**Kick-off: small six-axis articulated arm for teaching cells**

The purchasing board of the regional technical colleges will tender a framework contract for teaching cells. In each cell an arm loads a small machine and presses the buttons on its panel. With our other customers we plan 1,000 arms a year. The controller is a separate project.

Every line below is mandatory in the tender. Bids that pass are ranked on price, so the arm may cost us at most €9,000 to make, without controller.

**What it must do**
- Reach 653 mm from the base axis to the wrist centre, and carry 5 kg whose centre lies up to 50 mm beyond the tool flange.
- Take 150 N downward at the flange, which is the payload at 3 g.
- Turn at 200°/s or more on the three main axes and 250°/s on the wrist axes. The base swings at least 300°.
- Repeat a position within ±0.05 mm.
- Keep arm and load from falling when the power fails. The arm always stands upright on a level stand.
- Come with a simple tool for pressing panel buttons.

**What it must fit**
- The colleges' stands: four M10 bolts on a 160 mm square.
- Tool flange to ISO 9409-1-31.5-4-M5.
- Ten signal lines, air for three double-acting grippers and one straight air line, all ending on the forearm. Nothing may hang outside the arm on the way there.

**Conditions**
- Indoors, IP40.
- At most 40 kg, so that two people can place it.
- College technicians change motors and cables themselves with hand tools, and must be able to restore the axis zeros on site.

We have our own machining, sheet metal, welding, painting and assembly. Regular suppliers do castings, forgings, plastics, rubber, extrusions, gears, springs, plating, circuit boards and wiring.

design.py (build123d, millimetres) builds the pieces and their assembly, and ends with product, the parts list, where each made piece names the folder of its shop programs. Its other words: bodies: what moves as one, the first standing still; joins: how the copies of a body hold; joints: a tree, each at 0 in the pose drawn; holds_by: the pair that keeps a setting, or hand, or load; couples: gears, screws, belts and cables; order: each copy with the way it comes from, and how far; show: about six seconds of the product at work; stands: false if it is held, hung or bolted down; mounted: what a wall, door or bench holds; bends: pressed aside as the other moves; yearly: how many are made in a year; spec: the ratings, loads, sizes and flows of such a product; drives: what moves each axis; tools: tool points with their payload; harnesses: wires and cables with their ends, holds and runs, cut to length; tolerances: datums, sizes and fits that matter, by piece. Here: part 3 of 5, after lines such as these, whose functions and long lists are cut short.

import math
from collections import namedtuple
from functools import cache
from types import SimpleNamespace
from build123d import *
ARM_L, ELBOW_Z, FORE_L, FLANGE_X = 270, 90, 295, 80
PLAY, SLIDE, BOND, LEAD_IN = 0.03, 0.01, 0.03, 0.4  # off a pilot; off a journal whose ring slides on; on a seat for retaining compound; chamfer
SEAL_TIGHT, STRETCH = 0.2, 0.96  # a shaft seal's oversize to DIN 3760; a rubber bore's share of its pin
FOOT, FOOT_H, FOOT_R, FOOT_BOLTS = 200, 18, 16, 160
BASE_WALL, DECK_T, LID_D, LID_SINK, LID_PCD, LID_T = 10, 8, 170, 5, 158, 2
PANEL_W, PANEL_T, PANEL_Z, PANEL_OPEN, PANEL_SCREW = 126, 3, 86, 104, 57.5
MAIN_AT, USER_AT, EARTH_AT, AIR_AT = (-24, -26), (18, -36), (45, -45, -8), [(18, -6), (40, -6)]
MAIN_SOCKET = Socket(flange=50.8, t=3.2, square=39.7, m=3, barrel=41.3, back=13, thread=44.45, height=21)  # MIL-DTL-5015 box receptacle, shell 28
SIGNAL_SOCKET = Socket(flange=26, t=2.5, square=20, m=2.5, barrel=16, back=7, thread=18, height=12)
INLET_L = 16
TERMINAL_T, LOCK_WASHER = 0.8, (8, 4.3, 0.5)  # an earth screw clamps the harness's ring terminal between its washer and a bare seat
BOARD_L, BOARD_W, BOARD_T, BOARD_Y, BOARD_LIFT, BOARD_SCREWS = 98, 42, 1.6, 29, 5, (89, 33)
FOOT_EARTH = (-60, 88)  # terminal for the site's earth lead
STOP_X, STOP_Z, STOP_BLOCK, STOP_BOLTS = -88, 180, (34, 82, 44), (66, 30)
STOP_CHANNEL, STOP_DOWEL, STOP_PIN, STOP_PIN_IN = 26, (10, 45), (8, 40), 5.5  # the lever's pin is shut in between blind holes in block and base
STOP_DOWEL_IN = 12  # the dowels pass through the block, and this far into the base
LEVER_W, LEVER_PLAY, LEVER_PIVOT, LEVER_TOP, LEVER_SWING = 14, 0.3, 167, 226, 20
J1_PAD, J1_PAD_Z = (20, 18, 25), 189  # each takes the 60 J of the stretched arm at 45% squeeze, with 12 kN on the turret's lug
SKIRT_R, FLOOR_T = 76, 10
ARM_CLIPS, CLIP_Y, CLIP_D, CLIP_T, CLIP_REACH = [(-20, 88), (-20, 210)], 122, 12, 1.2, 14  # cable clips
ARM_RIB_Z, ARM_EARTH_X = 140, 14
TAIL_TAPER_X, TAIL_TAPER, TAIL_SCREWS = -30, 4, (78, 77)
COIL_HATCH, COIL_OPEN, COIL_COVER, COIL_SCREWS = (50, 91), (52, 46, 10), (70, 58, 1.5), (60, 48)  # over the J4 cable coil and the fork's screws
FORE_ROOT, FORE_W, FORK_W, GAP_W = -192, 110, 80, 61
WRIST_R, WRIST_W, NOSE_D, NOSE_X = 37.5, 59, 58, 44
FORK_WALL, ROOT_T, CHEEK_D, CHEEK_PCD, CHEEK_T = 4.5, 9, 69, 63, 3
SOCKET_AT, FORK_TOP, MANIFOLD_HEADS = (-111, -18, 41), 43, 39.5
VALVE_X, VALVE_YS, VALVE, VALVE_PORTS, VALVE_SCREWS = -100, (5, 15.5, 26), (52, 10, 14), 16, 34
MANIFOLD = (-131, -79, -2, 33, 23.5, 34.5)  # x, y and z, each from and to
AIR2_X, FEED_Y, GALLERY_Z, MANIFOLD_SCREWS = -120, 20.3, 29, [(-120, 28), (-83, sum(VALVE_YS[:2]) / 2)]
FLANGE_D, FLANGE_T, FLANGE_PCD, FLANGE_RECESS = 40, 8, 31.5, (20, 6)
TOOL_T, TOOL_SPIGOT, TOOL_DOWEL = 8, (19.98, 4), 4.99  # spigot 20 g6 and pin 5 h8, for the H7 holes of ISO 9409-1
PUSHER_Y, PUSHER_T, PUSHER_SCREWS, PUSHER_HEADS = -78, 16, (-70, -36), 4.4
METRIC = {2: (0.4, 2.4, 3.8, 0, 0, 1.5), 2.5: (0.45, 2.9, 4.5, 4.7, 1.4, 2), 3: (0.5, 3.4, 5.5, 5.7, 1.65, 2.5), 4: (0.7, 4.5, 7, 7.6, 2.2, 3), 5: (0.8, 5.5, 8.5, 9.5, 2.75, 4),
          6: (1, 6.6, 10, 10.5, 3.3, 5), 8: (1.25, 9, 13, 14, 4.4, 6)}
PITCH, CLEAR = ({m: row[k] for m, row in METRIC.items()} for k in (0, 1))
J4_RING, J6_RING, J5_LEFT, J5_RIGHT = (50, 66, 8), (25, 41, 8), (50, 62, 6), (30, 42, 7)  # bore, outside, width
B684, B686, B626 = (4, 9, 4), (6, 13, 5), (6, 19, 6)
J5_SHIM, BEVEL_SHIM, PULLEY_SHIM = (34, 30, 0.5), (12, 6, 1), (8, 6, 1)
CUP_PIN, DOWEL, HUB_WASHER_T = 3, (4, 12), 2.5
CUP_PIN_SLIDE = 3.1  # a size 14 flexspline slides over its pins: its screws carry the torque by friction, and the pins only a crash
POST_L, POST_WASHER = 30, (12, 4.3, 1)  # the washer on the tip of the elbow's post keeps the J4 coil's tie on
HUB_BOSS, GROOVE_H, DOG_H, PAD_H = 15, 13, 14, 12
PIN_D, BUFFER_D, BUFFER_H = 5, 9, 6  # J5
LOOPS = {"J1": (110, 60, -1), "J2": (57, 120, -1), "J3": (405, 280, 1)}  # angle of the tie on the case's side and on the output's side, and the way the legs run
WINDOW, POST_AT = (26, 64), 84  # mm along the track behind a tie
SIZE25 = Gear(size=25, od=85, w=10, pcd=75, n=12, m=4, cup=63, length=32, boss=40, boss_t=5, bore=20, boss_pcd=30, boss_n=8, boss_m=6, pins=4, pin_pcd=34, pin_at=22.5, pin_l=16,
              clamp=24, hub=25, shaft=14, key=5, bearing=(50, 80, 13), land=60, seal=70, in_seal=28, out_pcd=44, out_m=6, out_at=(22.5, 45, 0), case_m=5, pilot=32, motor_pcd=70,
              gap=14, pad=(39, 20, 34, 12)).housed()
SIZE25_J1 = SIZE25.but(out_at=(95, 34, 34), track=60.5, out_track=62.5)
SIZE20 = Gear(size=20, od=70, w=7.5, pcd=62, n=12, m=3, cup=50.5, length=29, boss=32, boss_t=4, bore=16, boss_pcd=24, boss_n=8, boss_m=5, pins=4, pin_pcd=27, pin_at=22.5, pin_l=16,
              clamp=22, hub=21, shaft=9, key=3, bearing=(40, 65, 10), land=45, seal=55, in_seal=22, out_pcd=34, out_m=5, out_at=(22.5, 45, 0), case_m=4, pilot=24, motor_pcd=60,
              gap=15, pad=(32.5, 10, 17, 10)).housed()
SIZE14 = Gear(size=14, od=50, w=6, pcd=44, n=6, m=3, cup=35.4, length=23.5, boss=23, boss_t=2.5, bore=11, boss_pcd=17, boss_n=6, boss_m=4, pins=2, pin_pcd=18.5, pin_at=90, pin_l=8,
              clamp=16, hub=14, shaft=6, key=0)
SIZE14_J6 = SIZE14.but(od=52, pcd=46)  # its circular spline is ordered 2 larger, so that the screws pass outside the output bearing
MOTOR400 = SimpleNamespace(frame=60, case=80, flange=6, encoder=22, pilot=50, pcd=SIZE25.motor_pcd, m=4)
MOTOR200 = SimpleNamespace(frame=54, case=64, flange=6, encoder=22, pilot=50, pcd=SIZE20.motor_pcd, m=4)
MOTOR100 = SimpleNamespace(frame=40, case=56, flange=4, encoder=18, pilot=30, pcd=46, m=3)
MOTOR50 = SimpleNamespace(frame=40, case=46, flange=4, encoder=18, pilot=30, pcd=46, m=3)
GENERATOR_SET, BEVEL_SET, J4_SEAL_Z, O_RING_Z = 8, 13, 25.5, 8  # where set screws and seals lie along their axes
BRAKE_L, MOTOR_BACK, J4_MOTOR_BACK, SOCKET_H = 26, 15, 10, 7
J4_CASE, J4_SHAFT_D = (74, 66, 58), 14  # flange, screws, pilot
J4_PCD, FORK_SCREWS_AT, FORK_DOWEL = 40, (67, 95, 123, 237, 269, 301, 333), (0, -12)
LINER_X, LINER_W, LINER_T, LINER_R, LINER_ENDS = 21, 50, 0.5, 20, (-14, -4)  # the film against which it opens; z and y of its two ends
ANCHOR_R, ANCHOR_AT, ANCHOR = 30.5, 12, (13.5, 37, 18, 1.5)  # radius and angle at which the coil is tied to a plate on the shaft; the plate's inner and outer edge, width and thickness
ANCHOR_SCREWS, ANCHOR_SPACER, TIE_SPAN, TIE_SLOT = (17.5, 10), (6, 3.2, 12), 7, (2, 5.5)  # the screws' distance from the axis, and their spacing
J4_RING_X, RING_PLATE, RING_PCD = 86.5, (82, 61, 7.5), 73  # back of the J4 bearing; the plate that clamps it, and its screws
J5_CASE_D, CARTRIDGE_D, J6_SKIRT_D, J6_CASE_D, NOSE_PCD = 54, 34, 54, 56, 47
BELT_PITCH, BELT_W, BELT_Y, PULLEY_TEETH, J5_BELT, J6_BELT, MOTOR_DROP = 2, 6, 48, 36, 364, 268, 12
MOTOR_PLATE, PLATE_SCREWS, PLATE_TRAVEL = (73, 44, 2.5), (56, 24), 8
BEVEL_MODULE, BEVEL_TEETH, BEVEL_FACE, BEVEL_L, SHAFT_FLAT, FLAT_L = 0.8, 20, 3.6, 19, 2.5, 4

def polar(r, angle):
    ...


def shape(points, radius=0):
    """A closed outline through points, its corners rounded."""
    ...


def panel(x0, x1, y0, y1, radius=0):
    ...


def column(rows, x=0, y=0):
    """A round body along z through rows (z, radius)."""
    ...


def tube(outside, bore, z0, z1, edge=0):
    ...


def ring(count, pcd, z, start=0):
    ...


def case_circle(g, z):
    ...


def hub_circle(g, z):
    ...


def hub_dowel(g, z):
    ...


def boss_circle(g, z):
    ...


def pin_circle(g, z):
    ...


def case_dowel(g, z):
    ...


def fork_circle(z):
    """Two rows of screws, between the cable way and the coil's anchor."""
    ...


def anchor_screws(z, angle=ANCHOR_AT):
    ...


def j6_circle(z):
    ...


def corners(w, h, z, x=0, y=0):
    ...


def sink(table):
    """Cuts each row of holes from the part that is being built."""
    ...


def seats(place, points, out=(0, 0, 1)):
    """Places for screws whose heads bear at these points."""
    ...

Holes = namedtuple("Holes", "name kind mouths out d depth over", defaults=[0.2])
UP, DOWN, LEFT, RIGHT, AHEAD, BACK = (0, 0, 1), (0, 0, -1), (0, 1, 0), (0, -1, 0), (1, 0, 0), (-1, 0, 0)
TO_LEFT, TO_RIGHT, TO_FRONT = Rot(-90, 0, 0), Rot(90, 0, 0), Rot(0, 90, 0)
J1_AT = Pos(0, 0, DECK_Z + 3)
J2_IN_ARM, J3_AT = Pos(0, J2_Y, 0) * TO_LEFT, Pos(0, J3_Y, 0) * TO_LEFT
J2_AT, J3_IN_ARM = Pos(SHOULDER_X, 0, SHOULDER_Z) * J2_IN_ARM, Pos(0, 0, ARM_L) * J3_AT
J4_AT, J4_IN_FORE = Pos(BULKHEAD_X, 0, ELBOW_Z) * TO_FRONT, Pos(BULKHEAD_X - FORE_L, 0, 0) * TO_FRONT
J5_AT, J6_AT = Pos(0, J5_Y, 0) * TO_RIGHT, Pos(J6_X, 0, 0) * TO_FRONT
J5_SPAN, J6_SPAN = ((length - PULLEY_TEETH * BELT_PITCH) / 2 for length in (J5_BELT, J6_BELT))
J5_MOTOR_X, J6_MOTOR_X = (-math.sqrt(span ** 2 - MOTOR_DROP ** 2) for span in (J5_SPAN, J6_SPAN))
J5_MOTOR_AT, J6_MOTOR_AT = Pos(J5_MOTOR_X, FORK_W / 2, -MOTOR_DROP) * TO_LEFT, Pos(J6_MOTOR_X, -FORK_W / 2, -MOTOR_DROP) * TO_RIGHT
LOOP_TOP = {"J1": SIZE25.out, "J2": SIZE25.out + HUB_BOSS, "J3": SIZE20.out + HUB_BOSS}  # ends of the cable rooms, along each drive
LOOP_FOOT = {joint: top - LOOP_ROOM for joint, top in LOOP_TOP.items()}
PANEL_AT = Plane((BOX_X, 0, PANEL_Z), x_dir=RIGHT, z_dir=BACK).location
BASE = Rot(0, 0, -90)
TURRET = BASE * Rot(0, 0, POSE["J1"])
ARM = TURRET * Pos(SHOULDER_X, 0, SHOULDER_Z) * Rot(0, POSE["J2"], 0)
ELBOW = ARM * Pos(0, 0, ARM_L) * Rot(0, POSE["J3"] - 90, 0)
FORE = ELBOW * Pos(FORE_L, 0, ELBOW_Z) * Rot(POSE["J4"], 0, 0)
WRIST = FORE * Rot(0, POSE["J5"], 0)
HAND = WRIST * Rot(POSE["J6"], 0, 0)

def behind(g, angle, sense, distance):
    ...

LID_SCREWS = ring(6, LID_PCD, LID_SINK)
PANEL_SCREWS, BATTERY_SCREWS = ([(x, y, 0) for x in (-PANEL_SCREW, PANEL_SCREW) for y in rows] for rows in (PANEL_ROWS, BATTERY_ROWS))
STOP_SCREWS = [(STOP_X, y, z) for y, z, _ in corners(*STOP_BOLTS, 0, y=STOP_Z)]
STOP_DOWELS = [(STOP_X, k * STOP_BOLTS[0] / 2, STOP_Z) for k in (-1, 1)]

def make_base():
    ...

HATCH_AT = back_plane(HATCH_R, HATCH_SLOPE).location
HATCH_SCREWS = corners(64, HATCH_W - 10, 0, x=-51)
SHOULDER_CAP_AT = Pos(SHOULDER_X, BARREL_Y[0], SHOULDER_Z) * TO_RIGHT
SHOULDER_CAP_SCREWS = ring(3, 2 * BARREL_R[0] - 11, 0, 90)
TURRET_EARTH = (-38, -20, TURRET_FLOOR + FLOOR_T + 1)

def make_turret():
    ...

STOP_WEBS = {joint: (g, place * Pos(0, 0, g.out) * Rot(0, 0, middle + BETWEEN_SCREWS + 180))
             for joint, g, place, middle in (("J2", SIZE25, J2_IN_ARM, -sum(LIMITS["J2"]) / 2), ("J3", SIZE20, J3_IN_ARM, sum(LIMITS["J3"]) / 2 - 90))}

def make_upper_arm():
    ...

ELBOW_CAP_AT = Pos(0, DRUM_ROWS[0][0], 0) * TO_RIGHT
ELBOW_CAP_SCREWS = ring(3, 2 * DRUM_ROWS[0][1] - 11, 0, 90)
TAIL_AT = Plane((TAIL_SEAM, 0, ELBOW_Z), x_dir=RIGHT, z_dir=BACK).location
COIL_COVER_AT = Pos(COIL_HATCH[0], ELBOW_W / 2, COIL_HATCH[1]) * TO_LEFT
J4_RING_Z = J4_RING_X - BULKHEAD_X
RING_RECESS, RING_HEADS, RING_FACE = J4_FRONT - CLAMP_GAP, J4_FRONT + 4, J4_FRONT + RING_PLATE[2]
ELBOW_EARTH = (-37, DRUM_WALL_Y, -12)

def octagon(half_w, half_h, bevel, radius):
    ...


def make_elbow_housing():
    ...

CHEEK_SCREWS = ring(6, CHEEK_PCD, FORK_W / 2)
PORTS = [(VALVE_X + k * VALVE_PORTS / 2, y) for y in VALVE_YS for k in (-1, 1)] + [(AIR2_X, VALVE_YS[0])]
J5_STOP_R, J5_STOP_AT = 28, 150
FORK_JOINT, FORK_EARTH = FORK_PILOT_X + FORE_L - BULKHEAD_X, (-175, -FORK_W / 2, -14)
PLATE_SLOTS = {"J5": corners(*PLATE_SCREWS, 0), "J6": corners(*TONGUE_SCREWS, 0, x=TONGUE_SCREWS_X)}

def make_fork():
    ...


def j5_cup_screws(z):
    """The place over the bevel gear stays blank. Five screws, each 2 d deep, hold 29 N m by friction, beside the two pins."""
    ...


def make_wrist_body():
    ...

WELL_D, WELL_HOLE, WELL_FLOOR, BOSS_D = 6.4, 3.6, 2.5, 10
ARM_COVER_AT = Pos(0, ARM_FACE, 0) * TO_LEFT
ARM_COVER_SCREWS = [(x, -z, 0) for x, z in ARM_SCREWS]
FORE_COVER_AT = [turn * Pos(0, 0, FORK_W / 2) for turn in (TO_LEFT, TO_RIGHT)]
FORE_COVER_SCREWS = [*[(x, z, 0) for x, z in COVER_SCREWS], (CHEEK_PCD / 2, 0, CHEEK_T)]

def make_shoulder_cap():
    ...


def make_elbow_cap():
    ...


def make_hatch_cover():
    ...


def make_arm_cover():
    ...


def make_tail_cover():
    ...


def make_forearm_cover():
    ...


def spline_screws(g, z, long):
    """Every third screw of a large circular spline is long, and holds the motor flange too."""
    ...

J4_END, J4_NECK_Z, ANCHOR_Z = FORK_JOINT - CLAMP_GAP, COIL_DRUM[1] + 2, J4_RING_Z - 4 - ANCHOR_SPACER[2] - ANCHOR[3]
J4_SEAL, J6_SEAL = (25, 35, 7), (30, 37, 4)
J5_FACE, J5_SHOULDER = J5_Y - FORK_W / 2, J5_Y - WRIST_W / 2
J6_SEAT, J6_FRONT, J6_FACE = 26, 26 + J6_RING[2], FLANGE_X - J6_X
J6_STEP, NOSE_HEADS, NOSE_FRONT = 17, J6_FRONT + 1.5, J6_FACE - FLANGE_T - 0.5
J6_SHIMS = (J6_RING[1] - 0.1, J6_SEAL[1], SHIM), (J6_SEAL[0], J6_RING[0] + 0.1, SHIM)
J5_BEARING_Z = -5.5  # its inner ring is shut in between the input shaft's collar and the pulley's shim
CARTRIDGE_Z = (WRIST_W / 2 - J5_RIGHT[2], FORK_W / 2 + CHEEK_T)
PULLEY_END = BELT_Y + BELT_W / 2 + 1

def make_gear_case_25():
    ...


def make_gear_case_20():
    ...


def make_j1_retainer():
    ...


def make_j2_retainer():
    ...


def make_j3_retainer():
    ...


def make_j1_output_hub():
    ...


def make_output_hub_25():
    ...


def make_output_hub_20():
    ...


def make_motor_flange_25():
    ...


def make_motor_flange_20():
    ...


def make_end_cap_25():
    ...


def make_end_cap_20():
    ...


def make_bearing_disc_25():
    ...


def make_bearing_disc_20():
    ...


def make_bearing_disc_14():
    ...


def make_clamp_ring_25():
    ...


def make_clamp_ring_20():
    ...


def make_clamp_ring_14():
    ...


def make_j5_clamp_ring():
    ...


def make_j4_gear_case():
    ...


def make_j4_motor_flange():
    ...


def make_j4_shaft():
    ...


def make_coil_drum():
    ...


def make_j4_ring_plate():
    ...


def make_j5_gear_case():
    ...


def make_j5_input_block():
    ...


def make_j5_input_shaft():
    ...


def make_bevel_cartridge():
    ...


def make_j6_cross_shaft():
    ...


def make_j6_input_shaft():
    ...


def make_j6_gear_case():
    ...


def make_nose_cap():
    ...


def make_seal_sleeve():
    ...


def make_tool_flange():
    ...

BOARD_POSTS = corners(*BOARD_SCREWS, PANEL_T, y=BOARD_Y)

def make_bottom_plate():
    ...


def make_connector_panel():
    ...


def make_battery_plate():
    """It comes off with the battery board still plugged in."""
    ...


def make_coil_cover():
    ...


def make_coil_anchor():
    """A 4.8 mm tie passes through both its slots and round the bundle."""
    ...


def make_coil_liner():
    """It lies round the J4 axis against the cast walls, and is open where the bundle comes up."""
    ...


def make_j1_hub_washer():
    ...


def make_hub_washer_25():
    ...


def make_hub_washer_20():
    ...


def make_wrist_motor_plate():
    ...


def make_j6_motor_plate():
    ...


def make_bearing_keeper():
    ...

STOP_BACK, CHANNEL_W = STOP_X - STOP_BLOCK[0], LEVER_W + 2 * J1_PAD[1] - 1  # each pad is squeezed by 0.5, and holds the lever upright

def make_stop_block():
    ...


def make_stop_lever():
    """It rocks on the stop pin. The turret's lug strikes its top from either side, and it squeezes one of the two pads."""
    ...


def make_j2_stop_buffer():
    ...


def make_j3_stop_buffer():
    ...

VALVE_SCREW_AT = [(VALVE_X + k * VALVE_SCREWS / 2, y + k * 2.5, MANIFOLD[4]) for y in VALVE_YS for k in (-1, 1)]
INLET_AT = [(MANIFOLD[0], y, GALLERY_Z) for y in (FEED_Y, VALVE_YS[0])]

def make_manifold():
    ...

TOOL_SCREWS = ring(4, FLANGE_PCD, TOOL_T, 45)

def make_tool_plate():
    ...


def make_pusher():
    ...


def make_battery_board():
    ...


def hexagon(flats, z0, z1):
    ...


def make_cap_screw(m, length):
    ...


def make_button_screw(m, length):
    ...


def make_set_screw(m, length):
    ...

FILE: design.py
@cache
def make_nut(m, flats, height):
    with BuildPart() as nut:
        add(hexagon(flats, 0, height))
        Hole(m / 2)
    return nut.part


@cache
def make_dowel(d, length, over=0.01):
    """Tolerance m6 gives the oversize of a light drive fit in a reamed hole."""
    r = (d + over) / 2
    return column([(0, r - 0.4), (0.4, r), (length - 0.4, r), (length, r - 0.4)])


@cache
def make_sleeve(outside, bore, length):
    return tube(outside, bore, 0, length)


@cache
def make_pad(width, length, height):
    with BuildPart() as pad:
        extrude(panel(-width / 2, width / 2, -length / 2, length / 2, 3), amount=height)
    return pad.part


def raceway(r, width):
    return [(r, 0.4 * width), (r - 0.1 * width, 0.5 * width), (r, 0.6 * width)]


@cache
def make_inner_ring(bore, outside, width):
    d = bore + 0.36 * (outside - bore)
    with BuildPart() as inner:
        add(tube(d, bore, 0, width, 0.3))
        revolve(Plane.XZ * shape(raceway(d / 2, width)), Axis.Z, mode=Mode.SUBTRACT)
    return inner.part


@cache
def make_outer_ring(bore, outside, width):
    """With its rolling elements and their seals."""
    r0, r1, r2 = ((bore + k * (outside - bore)) / 2 for k in (0.36, 0.66, 1))
    with BuildPart() as outer:
        revolve(Plane.XZ * shape([(r0 + 0.03, 0.4), (r1, 0.4), (r1, 0), (r2 - 0.3, 0), (r2, 0.3), (r2, width - 0.3), (r2 - 0.3, width), (r1, width), (r1, width - 0.4),
                                  (r0 + 0.03, width - 0.4), *raceway(r0 + 0.03, width)[::-1]]), Axis.Z)
    return outer.part


@cache
def make_shaft_seal(bore, outside, width):
    r0, r1 = bore / 2, (outside + SEAL_TIGHT) / 2
    with BuildPart() as seal:
        revolve(Plane.XZ * shape([(r1 - 0.4, 0), (r1, 0.4), (r1, width), (r0 + 0.8, width), (r0, 1.2), (r0 + 0.6, 0.4), (r0 + 1.5, 0.4), (r0 + 1.8, width - 1.2), (r1 - 1.1, width - 1.2), (r1 - 1.1, 0)]), Axis.Z)
    return seal.part


def make_o_ring():
    with BuildPart() as seal:
        Torus(26.25, 0.75)
    return seal.part


def make_circular_spline(g):
    with BuildPart() as spline:
        add(tube(g.od - 0.02, g.cup + 0.4, 0, g.w, LEAD_IN))
        with PolarLocations(g.pcd / 2, g.n):
            Hole(CLEAR[g.m] / 2)
    return spline.part


def make_flexspline(g):
    r, boss, end = g.cup / 2, g.boss / 2, g.length
    with BuildPart() as cup:
        revolve(Plane.XZ * shape([(g.bore / 2, end), (boss, end), (boss, end - 0.5), (r - 1.5, end - 0.5), (r - 0.2, end - 1.8), (r - 0.2, g.w + 1), (r, g.w), (r, 0.5), (r - 0.7, 0.5), (r - 0.7, end - 2),
                                  (r - 1.7, end - 1), (boss, end - 1), (boss, end - g.boss_t), (g.bore / 2, end - g.boss_t)]), Axis.Z)
        with PolarLocations(g.boss_pcd / 2, g.boss_n):
            Hole(CLEAR[g.boss_m] / 2)
        with Locations(*pin_circle(g, end)):
            Hole((CUP_PIN_SLIDE if g.size == 14 else CUP_PIN) / 2)
    return cup.part

def make_wave_generator(g):
    """Keyed, with its hub toward the motor; or with a set screw, its hub inside the cup."""
    with BuildPart() as cam:
        add(tube(g.cup - 1.6, g.shaft, 0.5, g.w))
        add([tube(0.88 * g.cup, 0.76 * g.cup, z, z + 1) for z in (0.5, g.w - 1)], mode=Mode.SUBTRACT)
        if g.key:
            add(tube(g.hub, g.shaft, -5, 1))
            extrude(panel(0, g.shaft / 2 + 0.5 * g.key, -g.key / 2, g.key / 2), amount=g.w, both=True, mode=Mode.SUBTRACT)
        else:
            add(tube(g.hub, g.shaft, g.w - 1, g.w + 4.5))
            sink([Holes("set screw", "flat", [(g.hub / 2, 0, GENERATOR_SET)], AHEAD, 3, 5)])
    return cam.part


def make_key(g):
    with BuildPart() as key:
        extrude(Plane.XY.offset(-4) * panel(g.shaft / 2 - 0.55 * g.key, g.shaft / 2 + 0.45 * g.key, -g.key / 2, g.key / 2), amount=10)
    return key.part


def motor_section(motor):
    """Square, with its corners cut back for the flange screws."""
    half = motor.frame / 2
    return octagon(half, half, 2 * half - (motor.pcd - METRIC[motor.m][2] - 1) / math.sqrt(2), 1)


def plug_socket(place, across, along):
    """Adds a socket to the part that is being built; place is its mouth."""
    extrude(place * panel(-across / 2 - 1, across / 2 + 1, -along / 2 - 1, along / 2 + 1), amount=-SOCKET_H - 1)
    extrude(place * panel(-across / 2, across / 2, -along / 2, along / 2), amount=-6, mode=Mode.SUBTRACT)


def motor_sockets(motor, braked):
    """Mouths of the power, encoder and brake sockets."""
    if motor is MOTOR50 and not braked:  # they lie on the end face and open along it, away from the belts
        return [Plane((x, -9, -motor.case - motor.encoder - z), x_dir=AHEAD, z_dir=LEFT).location for x, z in ((-8, 4.4), (7, 3.6))]
    turn, backs = (90, (8, 20)) if motor is MOTOR50 else (0, (-8, 12))  # at J5 they lie on top, with the power socket on the brake, clear of the air hoses
    power, brake = (Plane((motor.frame / 2 + SOCKET_H - 1, 0, -motor.case - z), x_dir=LEFT, z_dir=AHEAD).location for z in backs)
    encoder = Plane((motor.frame / 2 + 3.3, 4, -motor.case - braked * BRAKE_L - 8.5), x_dir=UP, z_dir=LEFT).location
    return [Rot(0, 0, turn) * mouth for mouth in (power, encoder, brake)]


def make_motor_case(motor):
    with BuildPart() as case:
        extrude(motor_section(motor), amount=-motor.case)
        extrude(panel(*[k * motor.frame / 2 for k in (-1, 1, -1, 1)], 2 * motor.m), amount=-motor.flange)
        add(column([(0, (motor.pilot - PLAY) / 2), (2.5, (motor.pilot - PLAY) / 2)]))
        r = motor.frame / 4
        add(column([(-motor.case, 4.03), (10 - motor.case, 4.03), (10 - motor.case, r + 0.5), (-10, r + 0.5), (-10, 0.6 * r + 0.03), (2.5, 0.6 * r + 0.03)]), mode=Mode.SUBTRACT)
        with PolarLocations(motor.pcd / 2, 4, 45):
            Hole((motor.m if motor is MOTOR50 else CLEAR[motor.m]) / 2)
        if motor is not MOTOR50:
            plug_socket(motor_sockets(motor, False)[0], 7.2, 7.2)
    return case.part


def make_motor_brake(motor):
    with BuildPart() as brake:
        extrude(Plane.XY.offset(-motor.case) * motor_section(motor), amount=-BRAKE_L)
        Hole(4.2)
        plug_socket(motor_sockets(motor, True)[2], 6.2, 5.5)
        if motor is MOTOR50:
            plug_socket(motor_sockets(motor, True)[0], 7.2, 7.2)
    return brake.part


def make_motor_encoder(motor, braked):
    front = -motor.case - braked * BRAKE_L
    with BuildPart() as encoder:
        extrude(Plane.XY.offset(front) * motor_section(motor), amount=-motor.encoder)
        chamfer(encoder.faces().sort_by(Axis.Z)[0].edges(), 0.8)
        add(column([(front - 9, 4.2), (front, 4.2)]), mode=Mode.SUBTRACT)
        plug_socket(motor_sockets(motor, braked)[1], 14, 5.5)
        if motor is MOTOR50 and not braked:
            plug_socket(motor_sockets(motor, braked)[0], 7.2, 7.2)
    return encoder.part


def make_motor_rotor(motor, braked, g=None):
    r = motor.frame / 4
    inside = [(-motor.case - braked * BRAKE_L - 8, 4), (10.1 - motor.case, 4), (10.1 - motor.case, r), (-10.1, r), (-10.1, 0.6 * r), (2, 0.6 * r)]
    with BuildPart() as rotor:
        if g and g.key:
            shoulder, tip = MOTOR_BACK - 5, MOTOR_BACK + g.w - 0.5
            add(column([*inside, (2, g.shaft / 2 + 1.5), (shoulder, g.shaft / 2 + 1.5), (shoulder, g.shaft / 2), (tip, g.shaft / 2)]))
            add([Pos(0, 0, MOTOR_BACK) * make_key(g), column([(tip - 9, g.m / 2), (tip, g.m / 2)])], mode=Mode.SUBTRACT)
        else:
            shoulder, tip = (J4_MOTOR_BACK + 0.5, J4_MOTOR_BACK + 10.5) if g else (3, PULLEY_END - FORK_W / 2)
            add(column([*inside, (2, 4), (shoulder, 4), (shoulder, 3), (tip, 3)]))
            extrude(Plane.XY.offset(tip) * panel(SHAFT_FLAT, 5, -5, 5), amount=-7, mode=Mode.SUBTRACT)
    return rotor.part


PULLEY_R = PULLEY_TEETH * BELT_PITCH / (2 * math.pi)


@cache
def make_pulley():
    """The belt's middle lies on z = 0."""
    half = BELT_W / 2 + 0.3
    with BuildPart() as pulley:
        with BuildSketch():
            Circle(PULLEY_R - 0.25)
            with PolarLocations(PULLEY_R - 0.4, PULLEY_TEETH):
                Circle(0.62, mode=Mode.SUBTRACT)
        extrude(amount=half, both=True)
        add([column([(z, PULLEY_R + 1.5), (z + 0.7, PULLEY_R + 1.5)]) for z in (-half - 0.7, half)])
        add(column([(-half - 1.7, 4), (0, 4)]))
        Hole(3)
        sink([Holes("set screw", "flat", [(PULLEY_R, 0, 0)], AHEAD, 3, PULLEY_R - 2)])
    return pulley.part


def make_belt(span):
    """Round a pulley at the origin and one at x = span."""
    def along(s, inside):
        half = span + math.pi * PULLEY_R
        back, s = divmod(s % (2 * half), half)
        x, y = polar(PULLEY_R - inside, math.degrees(max(s - span, 0) / PULLEY_R) - 90)
        x += min(s, span)
        return (span - x, -y) if back else (x, y)
    tooth = [(-0.6, 0.25), (-0.3, 0.9), (0.3, 0.9), (0.6, 0.25)]
    with BuildPart() as belt:
        with BuildSketch():
            with Locations((span / 2, 0)):
                SlotCenterToCenter(span, 2 * PULLEY_R + 0.76)
            Polygon(*[along(k * BELT_PITCH + s, inside) for k in range(round(2 * span / BELT_PITCH) + PULLEY_TEETH) for s, inside in tooth], align=None, mode=Mode.SUBTRACT)
        extrude(amount=BELT_W / 2, both=True)
    return belt.part


@cache
def make_bevel_gear():
    """The apex of its pitch cone is the origin."""
    r, m = BEVEL_MODULE * BEVEL_TEETH / 2, BEVEL_MODULE
    toe, root = 1 - BEVEL_FACE / (r * math.sqrt(2)), 1.25 * m / math.sqrt(2)
    flank = [(-1.4 * m, 0.92 * m), (-0.5 * m, 0.86 * m), (0, 0.73 * m), (0.5 * m, 0.54 * m), (m, 0.3 * m)]
    tooth = flank + [(u, -v) for u, v in flank[::-1]]
    with BuildPart() as one:
        loft([Plane((k * r, 0, k * r), x_dir=(1, 0, -1), z_dir=(1, 0, 1)) * shape([(k * u, k * v) for u, v in tooth]) for k in (toe, 1)])
    with BuildPart() as gear:
        add(column([(toe * (r + root), toe * (r - root)), (r + root, r - root), (r + root + 1.3, 6), (BEVEL_L - 3, 6), (BEVEL_L - 3, 4.5), (BEVEL_L, 4.5)]))
        with PolarLocations(0, BEVEL_TEETH):
            add(one.part)
        Hole(3, 2 * BEVEL_L)
        sink([Holes("set screw", "flat", [(6, 0, BEVEL_SET)], AHEAD, 3, 4)])
    return gear.part


@cache
def make_cable_post():
    with BuildPart() as post:
        add([hexagon(7, 0, POST_L), column([(-8, 2), (0, 2)])])
        add(column([(POST_L - 9, 2), (POST_L, 2)]), mode=Mode.SUBTRACT)
    return post.part


@cache
def make_cable_clip():
    """The screw stands at the origin, and the bundle runs along y."""
    r = CLIP_D / 2 + CLIP_T
    with BuildPart() as clip:
        with BuildSketch(Plane.XZ):
            add(panel(-CLIP_REACH, 5, 0, 2 * CLIP_T))
            with Locations((-CLIP_REACH, r)):
                Circle(r)
                Circle(CLIP_D / 2, mode=Mode.SUBTRACT)
        extrude(amount=5, both=True)
        Hole(2.2)
    return clip.part


@cache
def make_socket(flange, t, square, m, barrel_d, back, thread_d, height):
    """Its flange lies on z = 0, with the contacts' tails below."""
    with BuildPart() as socket:
        extrude(panel(*[k * flange / 2 for k in (-1, 1, -1, 1)], 3), amount=t)
        add(column([(-back, barrel_d / 2), (t, barrel_d / 2), (t, thread_d / 2), (height, thread_d / 2)]))
        add(column([(5, barrel_d / 2 - 1), (height, barrel_d / 2 - 1)]), mode=Mode.SUBTRACT)
        with GridLocations(square, square, 2, 2):
            Hole(CLEAR[m] / 2)
    return socket.part


def make_dust_cap():
    with BuildPart() as cap:
        add(column([(5.5, 13), (8, 13), (8, 12), (15, 11.5)]))
        fillet(cap.edges().sort_by(Axis.Z)[-1], 2)
        add(column([(14, 4), (15, 5)]), mode=Mode.SUBTRACT)
        add(column([(z, SIGNAL_SOCKET.thread / 2 * STRETCH) for z in (5, SIGNAL_SOCKET.height)]), mode=Mode.SUBTRACT)
    return cap.part


@cache
def make_fitting(hose, height):
    with BuildPart() as fitting:
        add(column([(-3.5, 2.5), (0, 2.5), (0, hose / 2 + 2), (height - 2, hose / 2 + 2), (height - 2, hose / 2 + 1), (height - 1, hose / 2 + 1), (height - 1, hose / 2 + 2), (height, hose / 2 + 2)]))
        add(column([(-3.5, 1.25), (2, 1.25), (2, hose / 2), (height, hose / 2)]), mode=Mode.SUBTRACT)
    return fitting.part


def make_air_inlet(hose):
    with BuildPart() as inlet:
        add([hexagon(17, 0, 12), column([(-INLET_L, 7), (0, 7)])])
        add(column([(-INLET_L, hose / 2), (-3, hose / 2), (-3, 1.5), (-1, 1.5), (-1, 4), (12, 4)]), mode=Mode.SUBTRACT)
    return inlet.part


@cache
def make_valve():
    """Its port face lies on z = 0."""
    length, width, height = VALVE
    with BuildPart() as valve:
        extrude(panel(-length / 2, length / 2, -width / 2, width / 2, 1), amount=-height)
        with Locations(*[(k * VALVE_SCREWS / 2, k * 2.5) for k in (-1, 1)]):
            Hole(1.1)
        sink([Holes("ports", "flat", [(k * VALVE_PORTS / 2, 0, 0) for k in (-1, 0, 1)], UP, 2, 4)])
        extrude(Plane.YZ.offset(-length / 2) * panel(-2.7, 2.7, -9.2, -4.8), amount=3, mode=Mode.SUBTRACT)
    return valve.part


# ======== Places

CASES25, HUBS25 = [BASE * J1_AT, TURRET * J2_AT], [TURRET * J1_AT, ARM * J2_IN_ARM]
CASE20, HUB20 = ELBOW * J3_AT, ARM * J3_IN_ARM
CASE4, HUB4, CASE5, HUB5, CASE6, HUB6 = ELBOW * J4_AT, FORE * J4_IN_FORE, FORE * J5_AT, WRIST * J5_AT, WRIST * J6_AT, HAND * J6_AT
MOTOR_AT = {"J1": CASES25[0] * Pos(0, 0, -MOTOR_BACK) * Rot(0, 0, 90), "J2": CASES25[1] * Pos(0, 0, -MOTOR_BACK) * Rot(0, 0, 180), "J3": CASE20 * Pos(0, 0, -MOTOR_BACK) * Rot(0, 0, 180),
            "J4": CASE4 * Pos(0, 0, -J4_MOTOR_BACK) * Rot(0, 0, 270), "J5": FORE * J5_MOTOR_AT * Rot(0, 0, 180), "J6": FORE * J6_MOTOR_AT}
ANCHOR_SIDE = HUB4 * Rot(0, 0, ANCHOR_AT)
WRIST_MOTORS = [MOTOR_AT["J5"], MOTOR_AT["J6"]]
CARTRIDGE, CROSS = FORE * TO_RIGHT, WRIST * TO_RIGHT * Rot(0, 0, 180 / BEVEL_TEETH)
BEVELS = [CROSS, WRIST * TO_FRONT]
PULLEYS = [*[at * Pos(0, 0, BELT_Y - FORK_W / 2) for at in WRIST_MOTORS], FORE * TO_LEFT * Pos(0, 0, BELT_Y), CROSS * Pos(0, 0, BELT_Y)]
BELTS = [FORE * Plane((0, y, 0), x_dir=(x, 0, -MOTOR_DROP), z_dir=LEFT).location for x, y in ((J5_MOTOR_X, BELT_Y), (J6_MOTOR_X, -BELT_Y))]
J5_PIN = CARTRIDGE * Pos(*polar(J5_STOP_R, J5_STOP_AT), FORK_W / 2 - 16)
LEVER = BASE * Plane.YZ.offset(STOP_X - STOP_CHANNEL + LEVER_PLAY).location * Pos(0, LEVER_PIVOT)
PADS = {joint: [web * Rot(0, 0, k * g.pad[2]) * Pos(g.pad[0], 0, GROOVE_H - PAD_H / 2) for k in (-1, 1)] for joint, (g, web) in STOP_WEBS.items()}
LOOP_AT = {"J1": (SIZE25_J1, CASES25[0], HUBS25[0]), "J2": (SIZE25, CASES25[1], HUBS25[1]), "J3": (SIZE20, CASE20, HUB20)}
POSTS = [case * Pos(*polar(g.track, behind(g, LOOPS[j][0], LOOPS[j][2], POST_AT)), LOOP_FOOT[j] - DECK_T) * Rot(180, 0, 0) for j, (g, case, _) in LOOP_AT.items()]
HUB_WASHERS = [hub * Pos(0, 0, LOOP_TOP[j] + FLOOR_T) for j, (_, _, hub) in LOOP_AT.items()]
CLIPS = [ARM * Pos(x, CLIP_Y, z) * TO_LEFT for x, z in ARM_CLIPS]
PANEL, OUTLET, TOOL = BASE * PANEL_AT, FORE * Pos(*SOCKET_AT), HUB6 * Pos(0, 0, J6_FACE)
MAIN, SIGNALS = PANEL * Pos(*MAIN_AT, PANEL_T), [PANEL * Pos(*USER_AT, PANEL_T), OUTLET]
EARTHS = [PANEL * Pos(*EARTH_AT) * Rot(0, 0, 110), TURRET * Pos(*TURRET_EARTH) * Rot(0, 0, 120), ARM * Pos(ARM_EARTH_X, CLIP_Y, ARM_RIB_Z) * TO_LEFT * Rot(0, 0, 110),
          ELBOW * Pos(*ELBOW_EARTH) * TO_RIGHT * Rot(0, 0, 100), FORE * Pos(*FORK_EARTH) * TO_RIGHT * Rot(0, 0, 90)]
BOARD = PANEL * Pos(0, BOARD_Y, -BOARD_LIFT) * Rot(0, 180, 0)


def wells(place, screws):
    return seats(place, [(x, y, z + WELL_FLOOR) for x, y, z in screws])


def up(z):
    return Pos(0, 0, z)


if __name__ == "__main__":
    gear_case_25, bearing_disc_25, j2_stop_buffer, j3_stop_buffer = make_gear_case_25(), make_bearing_disc_25(), make_j2_stop_buffer(), make_j3_stop_buffer()
    clamp_ring_25, clamp_ring_14, motor_flange_25, end_cap_25 = make_clamp_ring_25(), make_clamp_ring_14(), make_motor_flange_25(), make_end_cap_25()
    forearm_cover, key_25 = make_forearm_cover(), make_key(SIZE25)
    assembly = Compound(children=[
        BASE * make_base(),  # Base-1
        TURRET * make_turret(),  # Turret-1
        ARM * make_upper_arm(),  # Upper arm-1
        ELBOW * make_elbow_housing(),  # Elbow housing-1
        FORE * make_fork(),  # Fork-1
        WRIST * make_wrist_body(),  # Wrist body-1

        TURRET * SHOULDER_CAP_AT * make_shoulder_cap(),  # Shoulder cap-1
        TURRET * HATCH_AT * make_hatch_cover(),  # Hatch cover-1
        ARM * ARM_COVER_AT * make_arm_cover(),  # Arm cover-1
        ELBOW * ELBOW_CAP_AT * make_elbow_cap(),  # Elbow cap-1
        ELBOW * TAIL_AT * make_tail_cover(),  # Tail cover-1
        ELBOW * COIL_COVER_AT * make_coil_cover(),  # Coil cover-1
        *[at * make_button_screw(3, 6) for at in seats(ELBOW * COIL_COVER_AT, corners(*COIL_SCREWS, COIL_COVER[2]))],  # Coil cover screw
        *[FORE * at * forearm_cover for at in FORE_COVER_AT],  # Forearm cover
        *[at * make_cap_screw(3, 8) for at in wells(TURRET * SHOULDER_CAP_AT, SHOULDER_CAP_SCREWS)],  # Shoulder cap screw
        *[at * make_button_screw(3, 8) for at in wells(TURRET * HATCH_AT, HATCH_SCREWS)],  # Hatch cover screw
        *[at * make_cap_screw(3, 8) for at in wells(ARM * ARM_COVER_AT, ARM_COVER_SCREWS)],  # Arm cover screw
        *[at * make_cap_screw(3, 8) for at in wells(ELBOW * ELBOW_CAP_AT, ELBOW_CAP_SCREWS)],  # Elbow cap screw
        *[at * make_cap_screw(3, 8) for at in wells(ELBOW * TAIL_AT, corners(*TAIL_SCREWS, 0))],  # Tail cover screw
        *[at * make_cap_screw(3, 8) for cover in FORE_COVER_AT for at in wells(FORE * cover, FORE_COVER_SCREWS[:4])],  # Forearm cover screw
        *[at * make_cap_screw(3, 10) for cover in FORE_COVER_AT for at in wells(FORE * cover, FORE_COVER_SCREWS[4:])],  # Forearm tip screw

        *[at * gear_case_25 for at in CASES25],  # Gear case 25
        CASES25[0] * make_j1_retainer(),  # J1 retainer-1
        CASES25[1] * make_j2_retainer(),  # J2 retainer-1
        *[at * motor_flange_25 for at in CASES25],  # Motor flange 25
        *[at * end_cap_25 for at in CASES25],  # End cap 25
        *[at * key_25 for at in CASES25],  # Key 25
        HUBS25[0] * make_j1_output_hub(),  # J1 output hub-1
        HUBS25[1] * make_output_hub_25(),  # Output hub 25-1
        *[at * bearing_disc_25 for at in HUBS25],  # Bearing disc 25
        *[at * clamp_ring_25 for at in HUBS25],  # Clamp ring 25
        *[at * up(SIZE25.seat) * make_outer_ring(*SIZE25.bearing) for at in CASES25],  # Output bearing outer 25
        *[at * up(SIZE25.seat) * make_inner_ring(*SIZE25.bearing) for at in HUBS25],  # Output bearing inner 25
        *[at * up(SIZE25.front) * make_sleeve(*SIZE25.outer_shim) for at in CASES25],  # Outer shim 25
        *[at * up(SIZE25.back) * make_sleeve(*SIZE25.inner_shim) for at in HUBS25],  # Inner shim 25
        *[at * up(SIZE25.rim) * make_shaft_seal(SIZE25.land, SIZE25.seal, 7) for at in CASES25],  # Output seal 25
        *[at * up(-7) * Rot(180, 0, 0) * make_shaft_seal(SIZE25.shaft + 3, SIZE25.in_seal, 5) for at in CASES25],  # Input seal 25
        *[at * make_cap_screw(4, 20) for case in CASES25 for at in seats(case, spline_screws(SIZE25, 0, False), DOWN)],  # Spline screw 25
        *[at * make_cap_screw(4, 35) for case in CASES25 for at in seats(case, spline_screws(SIZE25, -MOTOR_BACK, True), DOWN)],  # Flange screw 25
        *[at * make_cap_screw(4, 12) for case in CASES25 for at in seats(case, ring(4, SIZE25.motor_pcd, -MOTOR_BACK - MOTOR400.flange, 45), DOWN)],  # Motor screw 25
        *[at * make_cap_screw(5, 70) for case in CASES25 for at in seats(case, case_circle(SIZE25, SIZE25.head))],  # Case screw 25
        *[at * make_cap_screw(6, 20) for hub in HUBS25 for at in seats(hub, boss_circle(SIZE25, SIZE25.clamp), DOWN)],  # Flexspline screw 25
        HUB_WASHERS[0] * make_j1_hub_washer(),  # J1 hub washer-1
        HUB_WASHERS[1] * make_hub_washer_25(),  # Hub washer 25-1
        *[at * make_cap_screw(6, 20) for at in seats(HUB_WASHERS[0], hub_circle(SIZE25_J1, HUB_WASHER_T))],  # Turret screw
        *[at * make_cap_screw(6, 35) for at in seats(HUB_WASHERS[1], hub_circle(SIZE25, HUB_WASHER_T))],  # Hub screw 25
        *[at * up(SIZE25.w + 3) * make_cap_screw(4, 10) for at in CASES25],  # End screw 25
        CASES25[0] * make_circular_spline(SIZE25),  # J1 circular spline-1
        HUBS25[0] * make_flexspline(SIZE25),  # J1 flexspline-1
        CASES25[0] * make_wave_generator(SIZE25),  # J1 wave generator-1
        MOTOR_AT["J1"] * make_motor_case(MOTOR400),  # J1 motor stator-1
        MOTOR_AT["J1"] * make_motor_encoder(MOTOR400, False),  # J1 encoder-1
        CASES25[0] * up(-MOTOR_BACK) * make_motor_rotor(MOTOR400, False, SIZE25),  # J1 motor rotor-1
        CASES25[1] * make_circular_spline(SIZE25),  # J2 circular spline-1
        HUBS25[1] * make_flexspline(SIZE25),  # J2 flexspline-1
        CASES25[1] * make_wave_generator(SIZE25),  # J2 wave generator-1
        MOTOR_AT["J2"] * make_motor_case(MOTOR400),  # J2 motor stator-1
        MOTOR_AT["J2"] * make_motor_brake(MOTOR400),  # J2 brake-1
        MOTOR_AT["J2"] * make_motor_encoder(MOTOR400, True),  # J2 encoder-1
        CASES25[1] * up(-MOTOR_BACK) * make_motor_rotor(MOTOR400, True, SIZE25),  # J2 motor rotor-1

        CASE20 * make_gear_case_20(),  # Gear case 20-1
        CASE20 * make_j3_retainer(),  # J3 retainer-1
        CASE20 * make_motor_flange_20(),  # Motor flange 20-1
        CASE20 * make_end_cap_20(),  # End cap 20-1
        CASE20 * make_key(SIZE20),  # Key 20-1
        HUB20 * make_output_hub_20(),  # Output hub 20-1
        HUB20 * make_bearing_disc_20(),  # Bearing disc 20-1
        HUB20 * make_clamp_ring_20(),  # Clamp ring 20-1
        CASE20 * up(SIZE20.seat) * make_outer_ring(*SIZE20.bearing),  # Output bearing outer 20-1
        HUB20 * up(SIZE20.seat) * make_inner_ring(*SIZE20.bearing),  # Output bearing inner 20-1
        CASE20 * up(SIZE20.front) * make_sleeve(*SIZE20.outer_shim),  # Outer shim 20-1
        HUB20 * up(SIZE20.back) * make_sleeve(*SIZE20.inner_shim),  # Inner shim 20-1
        CASE20 * up(SIZE20.rim) * make_shaft_seal(SIZE20.land, SIZE20.seal, 7),  # Output seal 20-1
        CASE20 * up(-7) * Rot(180, 0, 0) * make_shaft_seal(SIZE20.shaft + 3, SIZE20.in_seal, 5),  # Input seal 20-1
        *[at * make_cap_screw(3, 16) for at in seats(CASE20, spline_screws(SIZE20, 0, False), DOWN)],  # Spline screw 20
        *[at * make_cap_screw(3, 30) for at in seats(CASE20, spline_screws(SIZE20, -MOTOR_BACK, True), DOWN)],  # Flange screw 20
        *[at * make_cap_screw(4, 12) for at in seats(CASE20, ring(4, SIZE20.motor_pcd, -MOTOR_BACK - MOTOR200.flange, 45), DOWN)],  # Motor screw 20
        *[at * make_cap_screw(4, 60) for at in seats(CASE20, case_circle(SIZE20, SIZE20.head))],  # Case screw 20
        *[at * make_cap_screw(5, 20) for at in seats(HUB20, boss_circle(SIZE20, SIZE20.clamp), DOWN)],  # Flexspline screw 20
        HUB_WASHERS[2] * make_hub_washer_20(),  # Hub washer 20-1
        *[at * make_cap_screw(5, 35) for at in seats(HUB_WASHERS[2], hub_circle(SIZE20, HUB_WASHER_T))],  # Hub screw 20
        CASE20 * up(SIZE20.w + 3) * make_cap_screw(3, 10),  # End screw 20-1
        CASE20 * make_circular_spline(SIZE20),  # J3 circular spline-1
        HUB20 * make_flexspline(SIZE20),  # J3 flexspline-1
        CASE20 * make_wave_generator(SIZE20),  # J3 wave generator-1
        MOTOR_AT["J3"] * make_motor_case(MOTOR200),  # J3 motor stator-1
        MOTOR_AT["J3"] * make_motor_brake(MOTOR200),  # J3 brake-1
        MOTOR_AT["J3"] * make_motor_encoder(MOTOR200, True),  # J3 encoder-1
        CASE20 * up(-MOTOR_BACK) * make_motor_rotor(MOTOR200, True, SIZE20),  # J3 motor rotor-1

        *[hub * Pos(*p) * make_dowel(CUP_PIN, g.pin_l) for g, _, hub in LOOP_AT.values() for p in pin_circle(g, g.length - g.boss_t + 0.2)],  # Flexspline pin
        *[hub * Pos(*p) * make_dowel(*DOWEL) for g, _, hub in LOOP_AT.values() for p in hub_dowel(g, g.out - 6)],  # Hub dowel
        *[case * Pos(*p) * make_dowel(*DOWEL) for g, case, _ in LOOP_AT.values() for z in (g.rim - 8, -9) for p in case_dowel(g, z)],  # Case dowel
        *[hub * up(g.out + 4) * make_sleeve(10, 5.3, 1) for g, _, hub in LOOP_AT.values()],  # Grease plug washer
        *[hub * up(g.out + 5) * make_button_screw(5, 8) for g, _, hub in LOOP_AT.values()],  # Grease plug

        CASE4 * up(J4_RING_Z) * make_outer_ring(*J4_RING),  # J4 bearing outer-1
        HUB4 * up(J4_RING_Z) * make_inner_ring(*J4_RING),  # J4 bearing inner-1
        CASE4 * make_j4_ring_plate(),  # J4 ring plate-1
        *[at * make_cap_screw(3, 12) for at in seats(CASE4, ring(12, RING_PCD, RING_HEADS))],  # Ring plate screw
        HUB4 * Pos(*FORK_DOWEL, J4_END - 6) * make_dowel(*DOWEL),  # Fork dowel-1
        HUB4 * make_j4_shaft(),  # J4 shaft-1
        *[at * make_cap_screw(4, 20) for at in seats(HUB4, fork_circle(J4_RING_Z - 4), DOWN)],  # Fork screw
        ANCHOR_SIDE * up(ANCHOR_Z) * make_coil_anchor(),  # Coil anchor-1
        ANCHOR_SIDE * make_coil_drum(),  # Coil drum-1
        *[at * make_sleeve(*ANCHOR_SPACER) for at in seats(HUB4, anchor_screws(ANCHOR_Z + ANCHOR[3]))],  # Anchor spacer
        *[at * make_cap_screw(3, 20) for at in seats(HUB4, anchor_screws(ANCHOR_Z), DOWN)],  # Anchor screw
        ELBOW * Pos(LINER_X, 0, ELBOW_Z) * make_coil_liner(),  # Coil liner-1
        CASE4 * make_j4_gear_case(),  # J4 gear case-1
        CASE4 * up(J4_SEAL_Z) * make_shaft_seal(*J4_SEAL),  # J4 seal-1
        CASE4 * make_j4_motor_flange(),  # J4 motor flange-1
        *[at * make_cap_screw(4, 20) for at in seats(CASE4, ring(4, J4_CASE[1], -J4_MOTOR_BACK, 45), DOWN)],  # J4 case screw
        *[at * make_cap_screw(3, 10) for at in seats(CASE4, ring(SIZE14.n, SIZE14.pcd, 0), DOWN)],  # J4 spline screw
        *[at * make_cap_screw(3, 8) for at in seats(MOTOR_AT["J4"], ring(4, MOTOR100.pcd, -MOTOR100.flange, 45), DOWN)],  # J4 motor screw
        CASE4 * make_circular_spline(SIZE14),  # J4 circular spline-1
        HUB4 * make_flexspline(SIZE14),  # J4 flexspline-1
        CASE4 * make_wave_generator(SIZE14),  # J4 wave generator-1
        MOTOR_AT["J4"] * make_motor_case(MOTOR100),  # J4 motor stator-1
        MOTOR_AT["J4"] * make_motor_brake(MOTOR100),  # J4 brake-1
        MOTOR_AT["J4"] * make_motor_encoder(MOTOR100, True),  # J4 encoder-1
        CASE4 * up(-J4_MOTOR_BACK) * make_motor_rotor(MOTOR100, True, SIZE14),  # J4 motor rotor-1
        *[at * clamp_ring_14 for at in (HUB4, HUB6)],  # Clamp ring 14
        HUB5 * make_j5_clamp_ring(),  # J5 clamp ring-1
        *[at * make_cap_screw(4, 14) for at in seats(HUB4, boss_circle(SIZE14, SIZE14.clamp), DOWN)],  # Flexspline screw 14
        *[at * make_cap_screw(4, 16) for at in seats(HUB5, j5_cup_screws(SIZE14.clamp), DOWN)],  # J5 flexspline screw
        *[hub * Pos(*p) * make_dowel(CUP_PIN, SIZE14.pin_l) for hub in (HUB4, HUB5, HUB6) for p in pin_circle(SIZE14, SIZE14.length - SIZE14.boss_t + 0.2)],  # Wrist flexspline pin
        *[at * Pos(SHAFT_FLAT + 4, 0, GENERATOR_SET) * TO_FRONT * make_set_screw(3, 4) for at in (CASE4, CASE5, CASE6)],  # Generator set screw

        CASE5 * make_j5_gear_case(),  # J5 gear case-1
        CASE5 * make_j5_input_block(),  # J5 input block-1
        CASE5 * make_j5_input_shaft(),  # J5 input shaft-1
        CASE5 * Rot(0, 0, 30) * make_circular_spline(SIZE14),  # J5 circular spline-1
        HUB5 * make_flexspline(SIZE14),  # J5 flexspline-1
        CASE5 * make_wave_generator(SIZE14),  # J5 wave generator-1

        *[at * make_cap_screw(3, 16) for at in seats(CASE5, ring(SIZE14.n, SIZE14.pcd, -3.5, 30), DOWN)],  # J5 spline screw
        *[at * up(CHEEK_T) * make_button_screw(3, 8) for turn in (TO_LEFT, TO_RIGHT) for at in seats(FORE * turn, CHEEK_SCREWS[1:])],  # Cheek screw
        CASE5 * up(J5_SHOULDER) * make_outer_ring(*J5_LEFT),  # J5 left bearing outer-1
        CASE5 * up(J5_SHOULDER) * make_inner_ring(*J5_LEFT),  # J5 left bearing inner-1
        CARTRIDGE * up(CARTRIDGE_Z[0]) * make_outer_ring(*J5_RIGHT),  # J5 right bearing outer-1
        CARTRIDGE * up(CARTRIDGE_Z[0]) * make_inner_ring(*J5_RIGHT),  # J5 right bearing inner-1
        CASE5 * up(SIZE14.clamp) * make_outer_ring(*B684),  # J5 tail bearing outer-1
        CASE5 * up(SIZE14.clamp) * make_inner_ring(*B684),  # J5 tail bearing inner-1
        *[at * make_outer_ring(*B686) for at in (CASE5 * up(J5_BEARING_Z), CARTRIDGE * up(CARTRIDGE_Z[0]), CARTRIDGE * up(CARTRIDGE_Z[1] - B686[2]))],  # Pulley bearing outer
        *[at * make_inner_ring(*B686) for at in (CASE5 * up(J5_BEARING_Z), CARTRIDGE * up(CARTRIDGE_Z[0]), CARTRIDGE * up(CARTRIDGE_Z[1] - B686[2]))],  # Pulley bearing inner
        CASE5 * up(J5_BEARING_Z - PULLEY_SHIM[2]) * make_sleeve(*PULLEY_SHIM),  # Pulley shim-1
        MOTOR_AT["J5"] * make_motor_case(MOTOR50),  # J5 motor stator-1
        MOTOR_AT["J5"] * make_motor_brake(MOTOR50),  # J5 brake-1
        MOTOR_AT["J5"] * make_motor_encoder(MOTOR50, True),  # J5 encoder-1
        MOTOR_AT["J5"] * make_motor_rotor(MOTOR50, True),  # J5 motor rotor-1
        MOTOR_AT["J6"] * make_motor_case(MOTOR50),  # J6 motor stator-1
        MOTOR_AT["J6"] * make_motor_encoder(MOTOR50, False),  # J6 encoder-1
        MOTOR_AT["J6"] * make_motor_rotor(MOTOR50, False),  # J6 motor rotor-1
        MOTOR_AT["J5"] * make_wrist_motor_plate(),  # Wrist motor plate-1
        MOTOR_AT["J6"] * make_j6_motor_plate(),  # J6 motor plate-1
        *[at * make_button_screw(3, 6) for motor in WRIST_MOTORS for at in seats(motor, ring(4, MOTOR50.pcd, MOTOR_PLATE[2], 45))],  # Wrist motor screw
        *[at * up(MOTOR_PLATE[2]) * make_button_screw(3, 8) for joint, slots in PLATE_SLOTS.items() for at in seats(MOTOR_AT[joint], slots)],  # Motor plate screw
        *[at * make_pulley() for at in PULLEYS],  # Pulley
        *[at * Pos(SHAFT_FLAT + 6, 0, 0) * TO_FRONT * make_set_screw(3, 6) for at in PULLEYS],  # Pulley set screw
        BELTS[0] * make_belt(J5_SPAN),  # J5 belt-1
        BELTS[1] * make_belt(J6_SPAN),  # J6 belt-1

        CARTRIDGE * make_bevel_cartridge(),  # Bevel cartridge-1
        CARTRIDGE * up(WRIST_W / 2) * make_sleeve(*J5_SHIM),  # J5 shim-1
        CROSS * make_j6_cross_shaft(),  # J6 cross shaft-1
        *[at * make_bevel_gear() for at in BEVELS],  # Bevel gear
        *[at * up(BEVEL_L) * make_sleeve(*BEVEL_SHIM) for at in BEVELS],  # Bevel shim
        *[at * Pos(SHAFT_FLAT + 3, 0, BEVEL_SET) * TO_FRONT * make_set_screw(3, 3) for at in BEVELS],  # Bevel set screw
        CASE6 * make_j6_input_shaft(),  # J6 input shaft-1
        *[CASE6 * up(-1 - k * B626[2]) * make_outer_ring(*B626) for k in (1, 2)],  # J6 input bearing outer
        *[CASE6 * up(-1 - k * B626[2]) * make_inner_ring(*B626) for k in (1, 2)],  # J6 input bearing inner
        CASE6 * up(-1) * make_bearing_keeper(),  # Bearing keeper-1
        CASE6 * make_circular_spline(SIZE14_J6),  # J6 circular spline-1
        HUB6 * make_flexspline(SIZE14),  # J6 flexspline-1
        CASE6 * make_wave_generator(SIZE14),  # J6 wave generator-1
        CASE6 * make_j6_gear_case(),  # J6 gear case-1
        CASE6 * up(O_RING_Z) * make_o_ring(),  # J6 O-ring-1
        *[at * make_cap_screw(3, 45) for at in seats(CASE6, j6_circle(NOSE_HEADS))],  # J6 case screw
        CASE6 * make_nose_cap(),  # Nose cap-1
        *[at * make_cap_screw(3, 16) for at in seats(CASE6, ring(6, NOSE_PCD, NOSE_HEADS, 30))],  # Nose screw
        CASE6 * up(J6_SEAT) * make_outer_ring(*J6_RING),  # J6 bearing outer-1
        HUB6 * up(J6_SEAT) * make_inner_ring(*J6_RING),  # J6 bearing inner-1
        CASE6 * up(J6_FRONT) * make_sleeve(*J6_SHIMS[0]),  # J6 outer shim-1
        HUB6 * up(J6_FRONT) * make_sleeve(*J6_SHIMS[1]),  # J6 inner shim-1
        CASE6 * up(NOSE_FRONT - J6_SEAL[2]) * make_shaft_seal(*J6_SEAL),  # J6 seal-1
        HUB6 * make_bearing_disc_14(),  # Bearing disc 14-1
        HUB6 * make_seal_sleeve(),  # Seal sleeve-1
        HUB6 * make_tool_flange(),  # Tool flange-1
        *[at * make_cap_screw(4, 16) for at in seats(HUB6, boss_circle(SIZE14, SIZE14.clamp), DOWN)],  # J6 flexspline screw

        TOOL * make_tool_plate(),  # Tool plate-1
        TOOL * make_pusher(),  # Pusher-1
        TOOL * Pos(-FLANGE_PCD / 2, 0, -5) * make_dowel(TOOL_DOWEL, 10, 0),  # Tool dowel-1
        *[at * make_cap_screw(5, 14) for at in seats(TOOL, TOOL_SCREWS)],  # Tool screw
        *[TOOL * Pos(0, y, PUSHER_HEADS) * Rot(180, 0, 0) * make_cap_screw(4, 12) for y in PUSHER_SCREWS],  # Pusher screw

        BASE * make_stop_block(),  # Stop block-1
        *[at * up(STOP_BLOCK[0]) * make_cap_screw(6, 45) for at in seats(BASE, STOP_SCREWS, BACK)],  # Stop block screw
        *[at * up(-STOP_DOWEL_IN) * make_dowel(*STOP_DOWEL) for at in seats(BASE, STOP_DOWELS, BACK)],  # Stop block dowel
        LEVER * make_stop_lever(),  # Stop lever-1
        LEVER * up(-STOP_PIN_IN - LEVER_PLAY) * make_dowel(*STOP_PIN),  # J1 stop pin-1
        *[BASE * Pos(STOP_X - STOP_CHANNEL / 2, k * (CHANNEL_W - J1_PAD[1]) / 2, J1_PAD_Z - J1_PAD[2] / 2) * make_pad(*J1_PAD) for k in (-1, 1)],  # J1 stop buffer
        *[ARM * at * j2_stop_buffer for at in PADS["J2"]],  # J2 stop buffer
        *[ARM * at * j3_stop_buffer for at in PADS["J3"]],  # J3 stop buffer
        J5_PIN * make_dowel(PIN_D, 16),  # J5 stop pin-1
        J5_PIN * make_sleeve(BUFFER_D, PIN_D * STRETCH, BUFFER_H),  # J5 stop buffer-1

        FORE * make_manifold(),  # Manifold-1
        *[FORE * Pos(x, y, MANIFOLD_HEADS) * make_button_screw(3, 10) for x, y in MANIFOLD_SCREWS],  # Manifold screw
        FORE * Pos(VALVE_X, MANIFOLD[2] + 0.3, GALLERY_Z) * TO_RIGHT * make_set_screw(3, 3),  # Gallery plug-1
        *[FORE * Pos(VALVE_X, y, MANIFOLD[4]) * make_valve() for y in VALVE_YS],  # Valve
        *[at * up(VALVE[2]) * make_cap_screw(2, 18) for at in seats(FORE, VALVE_SCREW_AT, DOWN)],  # Valve screw
        *[FORE * Pos(x, y, MANIFOLD[5]) * make_fitting(4, 12) for x, y in PORTS[:6]],  # Air outlet 4
        FORE * Pos(*PORTS[6], MANIFOLD[5]) * make_fitting(6, 14),  # Air outlet 6-1
        FORE * Plane(INLET_AT[0], z_dir=BACK).location * make_fitting(4, 12),  # Manifold fitting 4-1
        FORE * Plane(INLET_AT[1], z_dir=BACK).location * make_fitting(6, 14),  # Manifold fitting 6-1
        *[at * make_socket(*SIGNAL_SOCKET) for at in SIGNALS],  # Signal socket
        *[at * make_button_screw(2.5, 6) for socket in SIGNALS for at in seats(socket, corners(SIGNAL_SOCKET.square, SIGNAL_SOCKET.square, SIGNAL_SOCKET.t))],  # Signal socket screw
        OUTLET * make_dust_cap(),  # Dust cap-1
        *[at * make_cable_post() for at in POSTS],  # Cable post
        POSTS[2] * up(POST_L) * make_sleeve(*POST_WASHER),  # Post washer-1
        POSTS[2] * up(POST_L + POST_WASHER[2]) * make_button_screw(4, 8),  # Post screw-1
        *[at * make_cable_clip() for at in CLIPS],  # Cable clip
        *[at * up(2 * CLIP_T) * make_button_screw(4, 10) for at in CLIPS],  # Clip screw
        *[at * up(TERMINAL_T) * make_sleeve(*LOCK_WASHER) for at in EARTHS],  # Earth washer
        *[at * up(TERMINAL_T + LOCK_WASHER[2]) * make_button_screw(4, 8) for at in EARTHS],  # Earth screw
        BASE * Pos(*FOOT_EARTH, FOOT_H) * make_sleeve(10, 5.3, 0.6),  # Earth terminal washer-1
        BASE * Pos(*FOOT_EARTH, FOOT_H + 0.6) * make_button_screw(5, 12),  # Earth terminal screw-1

        BASE * up(LID_SINK - LID_T) * make_bottom_plate(),  # Bottom plate-1
        *[at * up(LID_T) * make_button_screw(4, 10) for at in seats(BASE, LID_SCREWS, DOWN)],  # Bottom plate screw
        PANEL * make_connector_panel(),  # Connector panel-1
        *[at * up(PANEL_T) * make_button_screw(4, 10) for at in seats(PANEL, PANEL_SCREWS)],  # Panel screw
        MAIN * make_socket(*MAIN_SOCKET),  # Main socket-1
        *[at * make_button_screw(3, 6) for at in seats(MAIN, corners(MAIN_SOCKET.square, MAIN_SOCKET.square, MAIN_SOCKET.t))],  # Main socket screw
        PANEL * Pos(*AIR_AT[0], PANEL_T) * make_air_inlet(4),  # Air inlet 4-1
        PANEL * Pos(*AIR_AT[1], PANEL_T) * make_air_inlet(6),  # Air inlet 6-1
        *[PANEL * Pos(x, y, -4) * make_nut(14, 17, 4) for x, y in AIR_AT],  # Air inlet nut
        PANEL * make_battery_plate(),  # Battery plate-1
        *[at * up(PANEL_T) * make_button_screw(4, 10) for at in seats(PANEL, BATTERY_SCREWS)],  # Battery plate screw
        *[PANEL * Pos(*p) * Rot(180, 0, 0) * make_sleeve(4.2, 3, PANEL_T + BOARD_LIFT) for p in BOARD_POSTS],  # Board standoff
        BOARD * make_battery_board(),  # Battery board-1
        *[at * make_button_screw(3, 6) for at in seats(BOARD, corners(*BOARD_SCREWS, BOARD_T))],  # Board screw
    ])


# ======== Pieces

CREAM, CREAM_ABS, DARK = "#dcd9c8 paint", "#dcd9c8 plastic", "#38363a paint"
